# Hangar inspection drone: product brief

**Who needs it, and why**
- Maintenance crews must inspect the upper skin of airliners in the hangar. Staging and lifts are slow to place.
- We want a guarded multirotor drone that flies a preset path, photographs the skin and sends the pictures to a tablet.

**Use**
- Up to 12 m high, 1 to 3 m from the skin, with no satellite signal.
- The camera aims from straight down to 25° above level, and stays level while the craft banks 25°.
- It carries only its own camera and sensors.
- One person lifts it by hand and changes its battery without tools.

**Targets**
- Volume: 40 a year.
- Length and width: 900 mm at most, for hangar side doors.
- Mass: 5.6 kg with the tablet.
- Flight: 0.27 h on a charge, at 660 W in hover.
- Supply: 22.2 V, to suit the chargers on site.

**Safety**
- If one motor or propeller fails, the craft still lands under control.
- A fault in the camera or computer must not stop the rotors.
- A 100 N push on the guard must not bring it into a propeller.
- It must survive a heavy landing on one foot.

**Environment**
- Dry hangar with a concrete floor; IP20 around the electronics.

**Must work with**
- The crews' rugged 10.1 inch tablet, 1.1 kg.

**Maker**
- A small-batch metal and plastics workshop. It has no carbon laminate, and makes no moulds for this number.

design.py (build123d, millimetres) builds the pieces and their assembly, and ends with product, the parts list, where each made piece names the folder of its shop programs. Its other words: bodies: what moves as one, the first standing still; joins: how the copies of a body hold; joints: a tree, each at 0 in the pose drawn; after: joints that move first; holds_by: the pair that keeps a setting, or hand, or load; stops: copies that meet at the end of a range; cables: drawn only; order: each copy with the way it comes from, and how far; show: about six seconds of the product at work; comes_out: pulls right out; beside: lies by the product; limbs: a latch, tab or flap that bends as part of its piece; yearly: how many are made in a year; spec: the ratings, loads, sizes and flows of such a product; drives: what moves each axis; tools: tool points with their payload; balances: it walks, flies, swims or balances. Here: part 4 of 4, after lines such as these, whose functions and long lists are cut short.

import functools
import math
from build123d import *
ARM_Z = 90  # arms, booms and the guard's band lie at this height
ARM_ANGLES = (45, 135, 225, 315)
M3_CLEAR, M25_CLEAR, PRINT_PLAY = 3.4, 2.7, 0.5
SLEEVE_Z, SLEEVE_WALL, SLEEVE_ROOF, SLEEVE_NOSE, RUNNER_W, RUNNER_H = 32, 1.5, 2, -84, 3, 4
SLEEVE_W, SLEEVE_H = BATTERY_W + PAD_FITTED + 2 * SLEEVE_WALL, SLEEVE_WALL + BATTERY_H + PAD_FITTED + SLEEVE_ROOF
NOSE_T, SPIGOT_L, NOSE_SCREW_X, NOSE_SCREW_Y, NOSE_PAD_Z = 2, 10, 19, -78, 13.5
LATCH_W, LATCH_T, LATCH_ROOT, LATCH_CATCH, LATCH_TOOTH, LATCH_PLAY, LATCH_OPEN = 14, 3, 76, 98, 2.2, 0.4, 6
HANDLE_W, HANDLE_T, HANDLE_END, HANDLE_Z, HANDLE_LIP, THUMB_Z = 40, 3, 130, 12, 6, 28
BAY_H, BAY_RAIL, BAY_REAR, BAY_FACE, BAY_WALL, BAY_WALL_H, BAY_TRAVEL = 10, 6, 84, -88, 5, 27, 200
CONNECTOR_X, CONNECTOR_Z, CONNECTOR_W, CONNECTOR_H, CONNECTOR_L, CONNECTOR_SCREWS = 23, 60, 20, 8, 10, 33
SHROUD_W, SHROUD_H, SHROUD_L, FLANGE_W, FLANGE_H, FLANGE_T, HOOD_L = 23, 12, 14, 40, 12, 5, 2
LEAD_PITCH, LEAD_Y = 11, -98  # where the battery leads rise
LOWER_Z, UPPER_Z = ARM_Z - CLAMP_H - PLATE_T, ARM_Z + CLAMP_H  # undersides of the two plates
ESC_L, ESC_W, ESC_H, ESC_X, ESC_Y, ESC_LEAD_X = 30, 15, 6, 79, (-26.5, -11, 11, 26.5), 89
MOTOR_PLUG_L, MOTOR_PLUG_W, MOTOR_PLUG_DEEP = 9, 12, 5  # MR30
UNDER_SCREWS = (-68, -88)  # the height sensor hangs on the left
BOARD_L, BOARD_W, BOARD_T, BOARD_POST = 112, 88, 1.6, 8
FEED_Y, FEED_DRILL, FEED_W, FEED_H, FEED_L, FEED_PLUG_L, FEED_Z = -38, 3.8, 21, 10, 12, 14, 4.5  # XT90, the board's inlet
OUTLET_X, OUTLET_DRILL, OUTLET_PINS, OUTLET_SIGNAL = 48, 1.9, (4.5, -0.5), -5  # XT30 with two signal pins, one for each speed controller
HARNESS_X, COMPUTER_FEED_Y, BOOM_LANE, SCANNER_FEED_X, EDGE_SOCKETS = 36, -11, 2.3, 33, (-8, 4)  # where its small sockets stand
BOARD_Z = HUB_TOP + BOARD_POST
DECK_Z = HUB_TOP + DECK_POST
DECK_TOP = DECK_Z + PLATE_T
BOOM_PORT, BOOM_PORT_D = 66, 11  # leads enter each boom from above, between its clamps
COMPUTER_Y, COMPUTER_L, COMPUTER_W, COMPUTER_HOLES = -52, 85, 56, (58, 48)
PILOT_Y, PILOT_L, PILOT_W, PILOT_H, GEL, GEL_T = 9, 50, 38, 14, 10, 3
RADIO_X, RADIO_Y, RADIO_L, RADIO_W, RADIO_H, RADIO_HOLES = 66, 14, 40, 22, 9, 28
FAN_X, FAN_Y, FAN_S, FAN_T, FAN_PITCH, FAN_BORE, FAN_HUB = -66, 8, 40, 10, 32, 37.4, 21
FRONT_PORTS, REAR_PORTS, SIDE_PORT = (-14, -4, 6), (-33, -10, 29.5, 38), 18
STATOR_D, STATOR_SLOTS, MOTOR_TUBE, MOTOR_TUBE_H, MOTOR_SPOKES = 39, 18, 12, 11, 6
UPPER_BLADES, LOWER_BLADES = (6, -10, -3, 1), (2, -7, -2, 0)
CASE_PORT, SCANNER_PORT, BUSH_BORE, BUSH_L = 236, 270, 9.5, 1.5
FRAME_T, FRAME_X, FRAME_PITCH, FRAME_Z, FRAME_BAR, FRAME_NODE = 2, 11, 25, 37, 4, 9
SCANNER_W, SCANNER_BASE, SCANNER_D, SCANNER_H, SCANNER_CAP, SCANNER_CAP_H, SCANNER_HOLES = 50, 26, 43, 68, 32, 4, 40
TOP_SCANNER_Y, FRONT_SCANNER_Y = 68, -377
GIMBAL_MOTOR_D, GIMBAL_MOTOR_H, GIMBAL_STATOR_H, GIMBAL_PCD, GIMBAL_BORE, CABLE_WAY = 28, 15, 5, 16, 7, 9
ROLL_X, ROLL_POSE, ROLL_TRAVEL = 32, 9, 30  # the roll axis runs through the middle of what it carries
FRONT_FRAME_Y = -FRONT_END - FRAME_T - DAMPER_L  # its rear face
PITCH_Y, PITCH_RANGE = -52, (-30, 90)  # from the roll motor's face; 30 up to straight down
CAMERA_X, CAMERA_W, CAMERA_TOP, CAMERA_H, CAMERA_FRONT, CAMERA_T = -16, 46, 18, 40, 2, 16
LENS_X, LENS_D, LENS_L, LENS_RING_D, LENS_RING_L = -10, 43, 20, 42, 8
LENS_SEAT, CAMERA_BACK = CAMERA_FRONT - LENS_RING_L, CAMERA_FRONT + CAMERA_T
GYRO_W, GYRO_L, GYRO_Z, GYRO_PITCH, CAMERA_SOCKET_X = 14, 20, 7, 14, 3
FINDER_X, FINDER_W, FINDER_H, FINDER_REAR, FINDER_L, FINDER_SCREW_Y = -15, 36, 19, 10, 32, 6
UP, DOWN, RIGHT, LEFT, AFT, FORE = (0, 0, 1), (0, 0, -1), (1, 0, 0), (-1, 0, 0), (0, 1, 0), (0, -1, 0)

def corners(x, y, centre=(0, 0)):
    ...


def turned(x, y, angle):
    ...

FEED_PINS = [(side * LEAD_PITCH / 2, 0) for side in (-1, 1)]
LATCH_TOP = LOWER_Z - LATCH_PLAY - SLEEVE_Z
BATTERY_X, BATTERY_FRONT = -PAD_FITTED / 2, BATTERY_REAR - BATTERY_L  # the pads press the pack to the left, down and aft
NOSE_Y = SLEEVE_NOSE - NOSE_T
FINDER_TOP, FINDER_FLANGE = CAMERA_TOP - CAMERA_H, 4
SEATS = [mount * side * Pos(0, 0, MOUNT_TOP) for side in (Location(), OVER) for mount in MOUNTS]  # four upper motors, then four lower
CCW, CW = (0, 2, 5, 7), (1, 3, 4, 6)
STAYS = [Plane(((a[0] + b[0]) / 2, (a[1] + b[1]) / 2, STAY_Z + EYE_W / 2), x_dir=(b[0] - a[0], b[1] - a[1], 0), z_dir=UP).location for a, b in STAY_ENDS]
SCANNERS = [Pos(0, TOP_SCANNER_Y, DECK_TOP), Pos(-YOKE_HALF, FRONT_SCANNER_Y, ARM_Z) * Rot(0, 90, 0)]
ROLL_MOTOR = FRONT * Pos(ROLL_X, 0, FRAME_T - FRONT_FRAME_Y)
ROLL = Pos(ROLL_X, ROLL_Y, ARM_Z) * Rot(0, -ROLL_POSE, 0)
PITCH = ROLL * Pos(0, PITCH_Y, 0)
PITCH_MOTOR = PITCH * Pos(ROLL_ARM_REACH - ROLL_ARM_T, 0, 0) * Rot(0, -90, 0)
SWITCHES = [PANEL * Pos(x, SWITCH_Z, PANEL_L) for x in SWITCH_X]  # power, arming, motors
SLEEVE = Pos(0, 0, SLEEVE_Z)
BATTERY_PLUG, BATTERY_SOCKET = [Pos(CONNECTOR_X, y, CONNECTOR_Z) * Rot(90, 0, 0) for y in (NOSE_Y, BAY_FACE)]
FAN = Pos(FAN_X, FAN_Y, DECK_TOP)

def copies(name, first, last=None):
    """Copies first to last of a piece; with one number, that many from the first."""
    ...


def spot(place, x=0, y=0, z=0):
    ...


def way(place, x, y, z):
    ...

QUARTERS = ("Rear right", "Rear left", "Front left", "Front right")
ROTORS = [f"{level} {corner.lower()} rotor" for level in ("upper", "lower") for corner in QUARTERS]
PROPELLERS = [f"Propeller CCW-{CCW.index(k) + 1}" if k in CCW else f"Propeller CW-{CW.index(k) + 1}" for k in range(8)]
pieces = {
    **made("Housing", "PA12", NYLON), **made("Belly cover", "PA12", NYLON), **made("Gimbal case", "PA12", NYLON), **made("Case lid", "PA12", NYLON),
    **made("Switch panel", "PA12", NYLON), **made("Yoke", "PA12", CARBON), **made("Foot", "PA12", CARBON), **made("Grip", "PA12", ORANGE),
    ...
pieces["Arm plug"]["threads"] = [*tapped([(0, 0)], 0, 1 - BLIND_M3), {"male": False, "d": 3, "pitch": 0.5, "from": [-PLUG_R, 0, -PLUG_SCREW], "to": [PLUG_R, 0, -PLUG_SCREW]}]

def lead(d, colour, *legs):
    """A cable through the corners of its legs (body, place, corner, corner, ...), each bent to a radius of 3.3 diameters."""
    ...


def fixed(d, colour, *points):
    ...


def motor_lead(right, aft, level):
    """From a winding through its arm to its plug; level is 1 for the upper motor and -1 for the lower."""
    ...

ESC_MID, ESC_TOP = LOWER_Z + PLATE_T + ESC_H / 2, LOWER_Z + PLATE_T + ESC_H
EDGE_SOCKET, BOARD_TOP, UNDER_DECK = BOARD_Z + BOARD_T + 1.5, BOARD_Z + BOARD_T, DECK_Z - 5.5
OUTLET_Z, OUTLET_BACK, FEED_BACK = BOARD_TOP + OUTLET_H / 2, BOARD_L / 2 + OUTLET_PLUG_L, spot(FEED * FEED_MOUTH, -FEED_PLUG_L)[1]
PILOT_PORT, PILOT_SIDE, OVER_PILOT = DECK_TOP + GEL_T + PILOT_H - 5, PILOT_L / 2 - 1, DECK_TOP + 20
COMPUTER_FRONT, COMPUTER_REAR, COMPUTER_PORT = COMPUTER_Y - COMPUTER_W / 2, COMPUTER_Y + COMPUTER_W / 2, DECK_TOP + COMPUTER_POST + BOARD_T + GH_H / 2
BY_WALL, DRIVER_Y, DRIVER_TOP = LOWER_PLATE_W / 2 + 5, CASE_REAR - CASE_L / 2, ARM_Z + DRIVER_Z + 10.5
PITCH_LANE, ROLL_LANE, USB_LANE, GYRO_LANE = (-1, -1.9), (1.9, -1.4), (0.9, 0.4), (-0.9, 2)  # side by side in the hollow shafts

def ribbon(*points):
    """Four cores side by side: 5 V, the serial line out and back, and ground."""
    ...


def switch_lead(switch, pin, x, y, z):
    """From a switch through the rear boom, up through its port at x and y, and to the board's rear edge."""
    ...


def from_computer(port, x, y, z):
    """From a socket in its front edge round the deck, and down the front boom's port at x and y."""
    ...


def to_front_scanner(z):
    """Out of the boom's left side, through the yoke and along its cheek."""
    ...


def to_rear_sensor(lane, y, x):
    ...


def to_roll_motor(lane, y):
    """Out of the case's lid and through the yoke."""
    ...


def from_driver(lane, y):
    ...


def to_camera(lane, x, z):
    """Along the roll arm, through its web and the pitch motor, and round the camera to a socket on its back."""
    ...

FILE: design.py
# Rails, all from the 6S battery through its blind-mate pair, two 6 mm2 leads and an XT90 pair to the power board. Each converter has a fuse of its own.
#   Switching: the power switch enables all four converters; off, the craft draws 0.3 mA. The motor switch follows it, and feeds the gates of the
#     transistors in the rotors' return straight from the battery, so that no converter or payload can stop the rotors. Either switch, thrown off, earths the gates.
#   5 V, 0.6 A of 3: the flight controller alone; it feeds and reads the height sensor and the backup receiver, and reads the arming button, the current and the voltage.
#   5 V, 3.2 A of 5: the computer, on four contacts a pole; it feeds the fan, the network radio, and the camera with its standoff sensor.
#   12 V, 3 A peak of 5: the gimbal controller, on four contacts a pole; it drives the roll and pitch motors, and reads their encoders and the camera's gyro.
#   12 V, 0.85 A of 3: both scanners and the rear sensor, each behind a resettable fuse.
#   Signals: the flight controller's eight outputs cross the board to the speed controllers. Scanners, rear sensor and radio (Ethernet), camera (USB),
#     flight controller and gimbal controller (serial) each have a socket on the computer.
cables = [
    *[motor_lead(right, aft, level) for right, aft in corners(1, 1) for level in (1, -1)],
    *[fixed(d, colour, *[(side * x, side * (y + dy), z) for x, z in ((ESC_LEAD_X, ESC_TOP), (ESC_LEAD_X, OUTLET_Z), (OUTLET_BACK, OUTLET_Z))])
      for side in (1, -1) for y in ESC_Y for d, colour, dy in ((3, "red", OUTLET_PINS[0]), (3, "black", OUTLET_PINS[1]), (1, "white", OUTLET_SIGNAL))],
    *[fixed(5, colour, *[(CONNECTOR_X + x, y, z) for y, z in ((LEAD_Y, CONNECTOR_Z + SHROUD_H / 2), (LEAD_Y, BOARD_Z + FEED_Z), (FEED_BACK, BOARD_Z + FEED_Z))])
      for colour, (x, _) in zip(("red", "black"), FEED_PINS)],
    *[lead(d, colour, ("battery", BATTERY_PLUG, (x, 0, -NOSE_T - FLANGE_T - HOOD_L), (x, 0, NOSE_Y - BATTERY_FRONT)))
      for d, colour, x in ((5, "red", -LEAD_PITCH / 2), (5, "black", LEAD_PITCH / 2), (3, "white", 0))],
    *[switch_lead(switch, *way) for switch, way in zip(SWITCHES, ((-2.5, 0.2, BOOM_PORT - 3.4, ARM_Z - 4.5), (0, 1.8, BOOM_PORT - 2.8, ARM_Z - 4.5), (2.5, 3.3, BOOM_PORT - 1.6, ARM_Z - 3.7)))],
    *ribbon((sum(UNDER_SCREWS) / 2 - 15, 0, 60), (-BY_WALL, 0, 60), (-BY_WALL, 0, UPPER_Z - 6), (-80, 0, UPPER_Z - 6), (-80, 0, DECK_Z - 3.5), (-HARNESS_X, 0, DECK_Z - 3.5),
            (-HARNESS_X, 0, PILOT_PORT), (-PILOT_SIDE, 0, PILOT_PORT)),
    *[fixed(3, "grey", (side * HARNESS_X, PILOT_Y, BOARD_TOP), (side * HARNESS_X, PILOT_Y, PILOT_PORT), (side * PILOT_SIDE, PILOT_Y, PILOT_PORT)) for side in (1, -1)],

    fixed(2.5, "red", (-HARNESS_X, COMPUTER_FEED_Y, BOARD_TOP), (-HARNESS_X, COMPUTER_FEED_Y, COMPUTER_PORT), (REAR_PORTS[0], COMPUTER_REAR, COMPUTER_PORT)),
    fixed(2, "grey", (REAR_PORTS[1], PILOT_Y - PILOT_W / 2, COMPUTER_PORT), (REAR_PORTS[1], COMPUTER_REAR, COMPUTER_PORT)),
    fixed(1.5, "grey", (RADIO_X - RADIO_L / 2, PILOT_Y + 9, DECK_TOP + 6), (RADIO_X - RADIO_L / 2 - 5, PILOT_Y + 9, DECK_TOP + 6), (PILOT_SIDE + 6, PILOT_Y + 9, PILOT_PORT), (PILOT_SIDE, PILOT_Y + 9, PILOT_PORT)),
    fixed(2, "grey", (RADIO_X, -RADIO_Y - RADIO_W / 2, DECK_TOP + 5), (RADIO_X, COMPUTER_Y + SIDE_PORT, DECK_TOP + 7), (COMPUTER_L / 2, COMPUTER_Y + SIDE_PORT, COMPUTER_PORT)),
    fixed(1.5, "red", (FAN_X, FAN_Y - FAN_S / 2, DECK_TOP + 5), (FAN_X, COMPUTER_Y + SIDE_PORT, DECK_TOP + 7), (-COMPUTER_L / 2, COMPUTER_Y + SIDE_PORT, COMPUTER_PORT)),
    fixed(2, "black", (SCANNER_FEED_X, BOARD_W / 2, EDGE_SOCKET), (SCANNER_FEED_X, 60, EDGE_SOCKET), (SCANNER_FEED_X, 60, DECK_TOP + 11), (SCANNER_W / 2, 60, DECK_TOP + 11)),
    fixed(2.5, "black", (18, TOP_SCANNER_Y - SCANNER_W / 2, OVER_PILOT), (18, 38, OVER_PILOT), (REAR_PORTS[2], 26, OVER_PILOT), (REAR_PORTS[2], 0, OVER_PILOT),
          (REAR_PORTS[2], COMPUTER_REAR + 8, COMPUTER_PORT), (REAR_PORTS[2], COMPUTER_REAR, COMPUTER_PORT)),
    fixed(3, "black", (REAR_PORTS[3], COMPUTER_REAR, COMPUTER_PORT), (REAR_PORTS[3], COMPUTER_REAR + 8, COMPUTER_PORT), (REAR_PORTS[3], 0, OVER_PILOT), (REAR_PORTS[3], BOOM_PORT + 3, OVER_PILOT),
          (REAR_PORTS[3], BOOM_PORT + 3, UNDER_DECK), (1, BOOM_PORT + 1, UNDER_DECK), *to_rear_sensor(1, BOOM_PORT + 1, 8)),
    fixed(3, "black", (EDGE_SOCKETS[0], BOARD_W / 2, EDGE_SOCKET), (-BOOM_LANE, BOOM_PORT - 1.7, EDGE_SOCKET), *to_rear_sensor(-BOOM_LANE, BOOM_PORT - 1.7, -1)),
    fixed(2.5, "black", *from_computer(FRONT_PORTS[0], -BOOM_LANE, -BOOM_PORT - 0.5, ARM_Z + 1.7), *to_front_scanner(ARM_Z + 1.7)),
    fixed(2.5, "black", (EDGE_SOCKETS[0], -BOARD_W / 2, EDGE_SOCKET), (-BOOM_LANE, 2.2 - BOOM_PORT, EDGE_SOCKET), (-BOOM_LANE, 2.2 - BOOM_PORT, ARM_Z - 1.7), *to_front_scanner(ARM_Z - 1.7)),
    fixed(2.5, "red", (EDGE_SOCKETS[1], -BOARD_W / 2, EDGE_SOCKET), (1.5, 2.2 - BOOM_PORT, EDGE_SOCKET), (1.5, 2.2 - BOOM_PORT, ARM_Z - 2.5), (1.5, -CASE_PORT - 1, ARM_Z - 2.5), (1.5, -CASE_PORT - 1, DRIVER_TOP)),
    fixed(1.5, "grey", *from_computer(FRONT_PORTS[1], 0.25, -BOOM_PORT - 3, ARM_Z + 3.8), (0.25, -CASE_PORT - 3.4, ARM_Z + 3.8), (0.25, -CASE_PORT - 3.4, DRIVER_TOP)),
    lead(1.5, "black", ("camera", PITCH, (FINDER_X, FINDER_REAR, FINDER_TOP - 6), (FINDER_X, CAMERA_BACK + 6, FINDER_TOP - 6), (FINDER_X, CAMERA_BACK + 6, FINDER_TOP + 7), (FINDER_X, CAMERA_BACK, FINDER_TOP + 7))),
    fixed(2, "red", *from_driver(ROLL_LANE, -1), (ROLL_X + ROLL_LANE[0], FRONT_FRAME_Y - FRAME_T, ARM_Z + ROLL_LANE[1])),
    lead(2.5, "black", ("frame", Location(), *from_driver(PITCH_LANE, -6)),
         ("roll link", ROLL, *[(x, y, PITCH_LANE[1]) for x, y in ((PITCH_LANE[0], -7), (11, -7), (32.5, -28.5), (32.5, PITCH_Y + GIMBAL_MOTOR_D / 2))])),
    lead(1.2, "black", ("frame", Location(), *from_driver(GYRO_LANE, 6)), *to_camera(GYRO_LANE, CAMERA_X + GYRO_W / 2, GYRO_Z)),
    lead(1.5, "black", ("frame", Location(), *from_computer(FRONT_PORTS[2], BOOM_LANE, -BOOM_PORT - 0.5, ARM_Z + 1.6), (BOOM_LANE, -CASE_PORT, ARM_Z + 1.6), *to_roll_motor(USB_LANE, -CASE_PORT)),
         *to_camera(USB_LANE, CAMERA_SOCKET_X + 2.5, 0)),
]


def put(names, side, travel=30):
    return {"put": [names] if isinstance(names, str) else names, "from": list(side), "travel": travel}


def group(name, side, travel, *steps):
    return [{"group": name, "steps": list(steps)}, put(f"@{name}", side, travel)]


def first(*names):
    return {"put": list(names)}


def outward(k):
    return (*turned(1, 0, ARM_ANGLES[k]), 0)


def inward(k):
    return (*turned(-1, 0, ARM_ANGLES[k]), 0)


def motor_on_its_plate(k):
    side, back = (UP, DOWN) if k < 4 else (DOWN, UP)
    return [first(f"Upper motor plate-{k + 1}" if k < 4 else f"Lower motor plate-{k - 3}"), put(f"Arm bush-{k + 1}", side, 10),
            put([f"Motor base-{k + 1}", f"Motor winding-{k + 1}", f"Motor bell-{k + 1}", *copies("Motor bearing", 2 * k + 1, 2 * k + 2)], side),
            put(copies("Motor screw", 4 * k + 1, 4 * k + 4), back, 10)]


def whole_arm(k):
    """Built with the upper motor lowest: the saddles are bolted to its plate, and all else is laid on over their studs."""
    halves, bolts = (2 * k + 9, 2 * k + 10), (4 * k + 1, 4 * k + 4)
    return group(f"arm {k + 1}", UP, 40, *motor_on_its_plate(k), put(copies("Tube saddle", *halves), DOWN), put(copies("Mount bolt", *bolts), UP, 40),
                 put(f"Arm-{k + 1}", DOWN), put(copies("Tube clamp", *halves), DOWN), *group(ROTORS[k + 4] + " motor", DOWN, 40, *motor_on_its_plate(k + 4)),
                 put(copies("Mount nut", *bolts), DOWN), put(f"Arm plug-{k + 1}", outward(k)), put(f"Plug screw-{k + 1}", UP))


def scanner_unit(k):
    return [f"Scanner body-{k}", f"Scanner cap-{k}", f"Scanner mirror-{k}"]


ROLLED = {name: way(ROLL, *side) for name, side in dict(right=RIGHT, left=LEFT, up=UP, down=DOWN).items()}
order = [
    first("Lower hub plate-1"),
    put([*copies("Tube saddle", 8), *copies("Boom saddle", 4)], UP), put(copies("Hub bolt", 24), DOWN, 40), put(copies("Tube pin", 6), UP),
    put([*copies("Belly post", 4), "Height sensor-1"], DOWN), put(copies("Lower plate screw", 6), UP),
    *group("battery bay", DOWN, 50, first("Battery bay-1"), put(copies("Insert", 7), UP, 10), put("Battery socket-1", FORE), put(copies("Socket screw", 2), AFT, 15)),
    put(copies("Bay screw", 7), UP),
    put([*copies("Speed controller", 8), *copies("Strap spacer", 4)], UP),
    *[step for k in (1, 2) for step in group(f"strap {k}", UP, 30, first(f"Controller strap-{k}"), put(f"Gap pad-{k}", DOWN),
                                             put([f"Strap nut-{n}" for n in ((1, 4), (2, 3))[k - 1]], UP, 10))],
    put(copies("Strap screw", 4), DOWN),
    # Arms and booms are laid onto their dowels with their leads drawn in, their far ends on trestles; the motors are plugged in while the hub is open.
    *[step for k in range(4) for step in whole_arm(k)],
    *[{"put": copies("Motor plug", *plugs), "path": [[side * (MOTOR_PLUG_DEEP + 1), 0, 0], [0, 0, 30]]} for plugs, side in (((1, 4), -1), ((5, 8), 1))],
    *group("front boom", UP, 60,
           first("Front boom-1"), *[put(f"Cable bush-{k}", side, 10) for k, side in enumerate((UP, DOWN, RIGHT, LEFT), 1)],
           put("Gimbal case-1", FORE, 90), put("Gimbal controller-1", RIGHT), put(copies("Case screw", 4), RIGHT),
           put("Case lid-1", RIGHT), put(copies("Case screw", 5, 8), RIGHT), put("Boom block-1", FORE)),
    *group("rear boom", UP, 60,
           first("Rear boom-1"), put("Cable bush-5", UP, 10), put("Boom block-2", AFT), put("Rear plate-1", AFT), put(copies("Rear plate screw", 4), AFT),
           *group("switch panel", AFT, 50, first("Switch panel-1"), put(copies("Insert", 12, 13), FORE, 10),
                  put(["Power switch-1", "Arming button-1", "Motor switch-1"], FORE, 45), put(copies("Switch nut", 3), AFT)),
           put(copies("Panel screw", 2), FORE, 15), put(["Rear sensor-1", *copies("Rear tie", 2)], AFT, 50), put(copies("Rear screw", 6), FORE, 15)),
    put([*copies("Tube clamp", 8), *copies("Boom clamp", 4)], UP),
    *group("upper hub", UP, 40, first("Upper hub plate-1"), put([*copies("Board post", 4), *copies("Deck post", 4)], UP), put(copies("Post screw", 8), DOWN)),
    put(copies("Hub nut", 24), UP),
    *group("power board", UP, 40, first("Power board-1"), put(["Board socket-1", *copies("Controller socket", 8)], UP, 15)),
    put(copies("Board screw", 4), UP),
    put("Board plug-1", FORE, 15), put(copies("Controller plug", 4), RIGHT, 15), put(copies("Controller plug", 5, 8), LEFT, 15),
    # The board's small leads are plugged in before the deck covers it; the data leads lie in the deck's notch and reach the computer from above.
    *group("deck", UP, 40,
           first("Deck-1"), put(scanner_unit(1), UP), put(["Computer-1", "Network radio-1", "Backup receiver-1"], UP), put(copies("Unit screw", 12), DOWN),
           put(["Fan frame-1", "Fan rotor-1"], UP), put(copies("Fan screw", 4), DOWN), put(copies("Fan nut", 4), UP),
           put(copies("Gel pad", 4), UP), put("Flight controller-1", UP)),
    put(copies("Deck screw", 4), UP),
    *group("rear frame", FORE, 40, first("Rear frame-1"), put(copies("Damper", 6), FORE), put(copies("Damper screw", 6), AFT)),
    *group("yoke", FORE, 60,
           first("Yoke-1"), put("Guard bracket-1", RIGHT), put("Guard bracket-2", LEFT), put("Bracket screw-1", LEFT, 15), put("Bracket screw-2", RIGHT, 15),
           put(scanner_unit(2), RIGHT, 20), put(copies("Scanner screw", 4), LEFT)),
    put(copies("Yoke screw", 4), FORE, 20),
    *group("roll motor", FORE, 20, first("Front frame-1"), put("Gimbal bush-1", FORE), put(["Gimbal stator-1", "Gimbal rotor-1"], FORE), put(copies("Gimbal screw", 4), AFT)),
    put(copies("Damper screw", 7, 12), FORE, 10),
    *group("roll arm", FORE, 90,
           first("Roll arm-1"), put("Roll arm bush-1", AFT), put("Roll arm bush-2", ROLLED["right"]), put("Stop pin-1", AFT), put("Roll arm screw-5", FORE),
           put("Stop pin-2", ROLLED["left"]), put("Roll arm screw-10", ROLLED["right"]),
           put(["Gimbal stator-2", "Gimbal rotor-2"], ROLLED["left"]), put(copies("Roll arm screw", 6, 9), ROLLED["right"]),
           put("Cradle-1", ROLLED["left"]), put("Gimbal bush-2", ROLLED["left"], 10), put(copies("Gimbal screw", 5, 8), ROLLED["left"], 10)),
    put(copies("Roll arm screw", 4), FORE, 12),
    *group("camera", ROLLED["down"], 45, first("Camera body-1", "Camera mount-1"), put("Camera lens-1", FORE), put("Camera gyro-1", AFT), put(copies("Gyro screw", 2), AFT),
           put("Standoff sensor-1", ROLLED["down"]), put(copies("Sensor screw", 2), ROLLED["down"])),
    put(copies("Gimbal screw", 9, 10), ROLLED["up"]),
    *[step for k, place in enumerate(STAYS) for step in group(f"stay {k + 1}", UP, 10, first(f"Stay-{k + 1}"),
                                                              put(f"Stay eye-{2 * k + 1}", way(place, *LEFT)), put(f"Stay eye-{2 * k + 2}", way(place, *RIGHT)))],
    put(copies("Stay bolt", 4), UP), put(copies("Stay nut", 4), DOWN),
    *[step for k in (0, 1) for step in group(f"side {k + 1}", UP, 30,
                                             first(f"Side rod-{k + 1}"), put(f"Grip-{k + 1}", AFT, 220),
                                             put(f"Stay anchor-{2 * k + 1}", (AFT, FORE)[k]), put(f"Stay anchor-{2 * k + 2}", (FORE, AFT)[k]))],
    put(copies("Stay screw", 4), DOWN),
    *[step for k, q in enumerate(QUARTERS) for step in (put(f"{q} guard-1", outward(k)), put(f"Post bolt-{k + 1}", outward(k)))],
    put([*copies("Anchor screw", 2), *copies("Grip screw", 4)], RIGHT), put([*copies("Anchor screw", 3, 4), *copies("Grip screw", 5, 8)], LEFT),
    put(copies("Guard end screw", 2), AFT), put(copies("Guard end screw", 3, 4), FORE),
    put(copies("Foot", 4), DOWN, 40),
    *[step for k, q in enumerate(QUARTERS) for step in (put(f"Foot screw-{k + 1}", outward(k)), put(f"Foot nut-{k + 1}", inward(k)), put(f"{q} bumper-1", outward(k)))],
    put(copies("Pad", 4), DOWN), put("Pad-5", FORE),
    *group("housing", UP, 170, first("Housing-1"), put(copies("Insert", 8, 11), DOWN, 10)),
    put(copies("Housing screw", 4), DOWN, 80),
    put("Belly cover-1", DOWN, 70), put(copies("Belly screw", 4), DOWN),
    put("Warning label-1", RIGHT), put("Warning label-2", LEFT), put("Warning label-3", AFT),
    *group("battery", AFT, BAY_TRAVEL, first("Battery-1"), put(copies("Battery pad", 4), UP), put(copies("Battery pad", 5, 6), RIGHT), put("Battery pad-7", FORE),
           put("Battery case-1", AFT, BAY_TRAVEL),
           *group("battery cap", FORE, 30, first("Battery cap-1"), put("Battery plug-1", AFT), put(copies("Connector screw", 2), FORE)), put(copies("Battery screw", 2), DOWN)),
    put(PROPELLERS[:4], UP), put(copies("Propeller cap", 4), UP), put(copies("Propeller screw", 8), UP),
    put(PROPELLERS[4:], DOWN, 8), put(copies("Propeller cap", 5, 8), DOWN), put(copies("Propeller screw", 9, 16), DOWN),
    put(["Tablet case-1", "Tablet bumper-1", "Tablet screen-1"], FORE, 60),
]

HOVER = 1512


def flying(step, **gimbal):
    spin = {name: step * HOVER * (1 if k in CCW else -1) for k, name in enumerate(ROTORS)}
    return {"move": {**spin, "top mirror": step * HOVER / 2, "front mirror": step * HOVER / 2, "fan": step * HOVER, **gimbal}, "seconds": 1.2, "steady": True}


product = {
    "name": "Indoor aircraft inspection drone",
    "yearly": 40,
    "pieces": pieces,
    "bodies": {
        "frame": ["Lower hub plate-1"],
        **{name: [f"Motor bell-{k + 1}", PROPELLERS[k], f"Propeller cap-{k + 1}", *copies("Propeller screw", 2 * k + 1, 2 * k + 2)] for k, name in enumerate(ROTORS)},
        "roll link": ["Gimbal rotor-1", "Roll arm-1", *copies("Stop pin", 2), "Gimbal stator-2", *copies("Roll arm bush", 2), *copies("Roll arm screw", 10)],
        "camera": ["Gimbal rotor-2", "Cradle-1", "Gimbal bush-2", "Camera body-1", "Camera mount-1", "Camera lens-1", "Camera gyro-1", "Standoff sensor-1",
                   *copies("Gimbal screw", 5, 10), *copies("Gyro screw", 2), *copies("Sensor screw", 2)],
        "battery": ["Battery case-1", "Battery cap-1", "Battery-1", "Battery plug-1", *copies("Battery pad", 7), *copies("Battery screw", 2), *copies("Connector screw", 2)],
        "top mirror": ["Scanner mirror-1"], "front mirror": ["Scanner mirror-2"], "fan": ["Fan rotor-1"],
    },
    # Every screw in a metal thread without a lock nut is set with medium threadlocker, which no join lists
    "joins": [
        *[[pin, saddle, "press"] for pin, saddle in zip(copies("Tube pin", 6), copies("Tube saddle", 8)[::2] + copies("Boom saddle", 4)[::2])],
        *[[name, f"Controller strap-{k}", "press"] for name, k in zip(copies("Strap nut", 4), (1, 2, 2, 1))],
        *[[name, "Power board-1", "solder"] for name in ["Board socket-1", *copies("Controller socket", 8)]],
        *[[name, piece, "press"] for name, piece in zip(copies("Insert", 13), 7 * ["Battery bay-1"] + 4 * ["Housing-1"] + 2 * ["Switch panel-1"])],  # knurled and melted in
        ["Boom block-1", "Front boom-1", "glue"], ["Boom block-2", "Rear boom-1", "glue"], ["Gimbal case-1", "Front boom-1", "glue"],
        *[[f"Stay anchor-{k + 1}", f"Side rod-{k // 2 + 1}", "glue"] for k in range(4)],
        *[[f"Stay eye-{k + 1}", f"Stay-{k // 2 + 1}", "glue"] for k in range(8)],
        *[[name, "Front boom-1", "glue"] for name in copies("Cable bush", 4)], ["Cable bush-5", "Rear boom-1", "glue"],
        *[[f"Arm bush-{k + 1}", f"Upper motor plate-{k + 1}" if k < 4 else f"Lower motor plate-{k - 3}", "glue"] for k in range(8)],
        ["Gimbal bush-1", "Front frame-1", "glue"], ["Gimbal bush-2", "Cradle-1", "glue"], *[[name, "Roll arm-1", "glue"] for name in copies("Roll arm bush", 2)],
        *[[f"{q} bumper-1", f"{q} guard-1", "glue"] for q in QUARTERS],  # self-adhesive, laid on cold, and peeled back to reach the guard's screws
        *[[f"Pad-{k}", f"Foot-{k}", "glue"] for k in (1, 2, 3, 4)], ["Pad-5", "Scanner body-2", "glue"],
        *[[f"Warning label-{k}", piece, "glue"] for k, piece in enumerate(("Rear right bumper-1", "Rear left bumper-1", "Housing-1"), 1)],
        *[[name, "Battery-1", "glue"] for name in copies("Battery pad", 7)],
        *[[f"Gap pad-{k}", f"Controller strap-{k}", "glue"] for k in (1, 2)],
        *[[name, other, "glue"] for name in copies("Gel pad", 4) for other in ("Deck-1", "Flight controller-1")],
    ],
    "joints": [
        *[{"name": name, "type": "hinge", "on": "frame", "moves": name, "at": spot(SEATS[k], z=MOTOR_TUBE_H / 2), "axis": list(UP)} for k, name in enumerate(ROTORS)],
        {"name": "roll", "type": "hinge", "on": "frame", "moves": "roll link", "at": spot(ROLL_MOTOR, z=GIMBAL_STATOR_H), "axis": list(FORE),
         "range": [-ROLL_TRAVEL - ROLL_POSE, ROLL_TRAVEL - ROLL_POSE]},
        {"name": "pitch", "type": "hinge", "on": "roll link", "moves": "camera", "at": spot(PITCH_MOTOR, z=GIMBAL_STATOR_H), "axis": ROLLED["right"], "range": list(PITCH_RANGE)},
        *[{"name": name, "type": "hinge", "on": "frame", "moves": name, "at": spot(place, z=SCANNER_BASE - 5), "axis": way(place, *UP)}
          for name, place in zip(("top mirror", "front mirror"), SCANNERS)],
        {"name": "fan", "type": "hinge", "on": "frame", "moves": "fan", "at": spot(FAN, z=FAN_T / 2), "axis": list(UP)},
        # with the craft on its feet, and the two lower rear propellers turned lengthwise; once clear, the case is lowered and drawn out beside the switch pod
        {"name": "battery", "type": "slide", "on": "frame", "moves": "battery", "at": spot(SLEEVE, z=SLEEVE_H - RUNNER_H), "axis": list(AFT), "range": [0, BAY_TRAVEL], "comes_out": True,
         "after": {"latch": LATCH_OPEN, **{ROTORS[4 + k]: 90 - LOWER_BLADES[k] for k in (0, 1)}}, "holds_by": ["Battery case-1", "Lower hub plate-1"]},
    ],
    "limbs": [{"name": "latch", "of": "Battery case-1", "box": [[-LATCH_W / 2 - PRINT_PLAY, LATCH_ROOT, THUMB_Z - 1], [LATCH_W / 2 + PRINT_PLAY, HANDLE_END + 1, LATCH_TOP + LATCH_TOOTH + 1]],
               "at": spot(SLEEVE, 0, LATCH_ROOT, LATCH_TOP - LATCH_T / 2), "axis": list(LEFT), "range": [0, LATCH_OPEN]}],
    "stops": [{"joint": "battery", "at": 0, "between": ["Battery cap-1", "Battery bay-1"]}],
    "drives": [
        *[{"joint": name, "by": [f"Motor winding-{k + 1}", f"Motor bell-{k + 1}"], "rated": 0.2, "peak": 0.28, "speed": 42000} for k, name in enumerate(ROTORS)],
        *[{"joint": name, "by": [f"Gimbal stator-{k}", f"Gimbal rotor-{k}"], "rated": 0.03, "peak": 0.05, "speed": 90} for k, name in ((1, "roll"), (2, "pitch"))],
        # the scanners' mirrors and the fan turn inside their bought units, whose makers state no torque: these are estimates
        *[{"joint": name, "by": [f"Scanner body-{k}", f"Scanner mirror-{k}"], "rated": 0.002, "peak": 0.005, "speed": 14400} for k, name in ((1, "top mirror"), (2, "front mirror"))],
        {"joint": "fan", "by": ["Fan frame-1", "Fan rotor-1"], "rated": 0.001, "peak": 0.002, "speed": 36000},
    ],
    "tools": [{"on": "Camera lens-1", "at": spot(PITCH, LENS_X, LENS_SEAT - LENS_L), "payload_kg": 0}],  # the camera is the payload
    "balances": True,
    "beside": ["Tablet case-1", "Tablet bumper-1", "Tablet screen-1"],
    "cables": cables,
    "order": order,
    "show": [flying(1, roll=-ROLL_POSE), flying(2, pitch=90), flying(3, pitch=45, roll=-ROLL_TRAVEL - ROLL_POSE), flying(4, pitch=-30, roll=ROLL_TRAVEL - ROLL_POSE), flying(5, pitch=0, roll=0)],
    # IP 20 holds for the housing only: the guard shields the rotors from the side, and leaves them open above and below
    "spec": {"grams": 4500 + 1100, "volts": 22.2, "watts": 660, "ip": 20, "run_hours": 0.27},
}
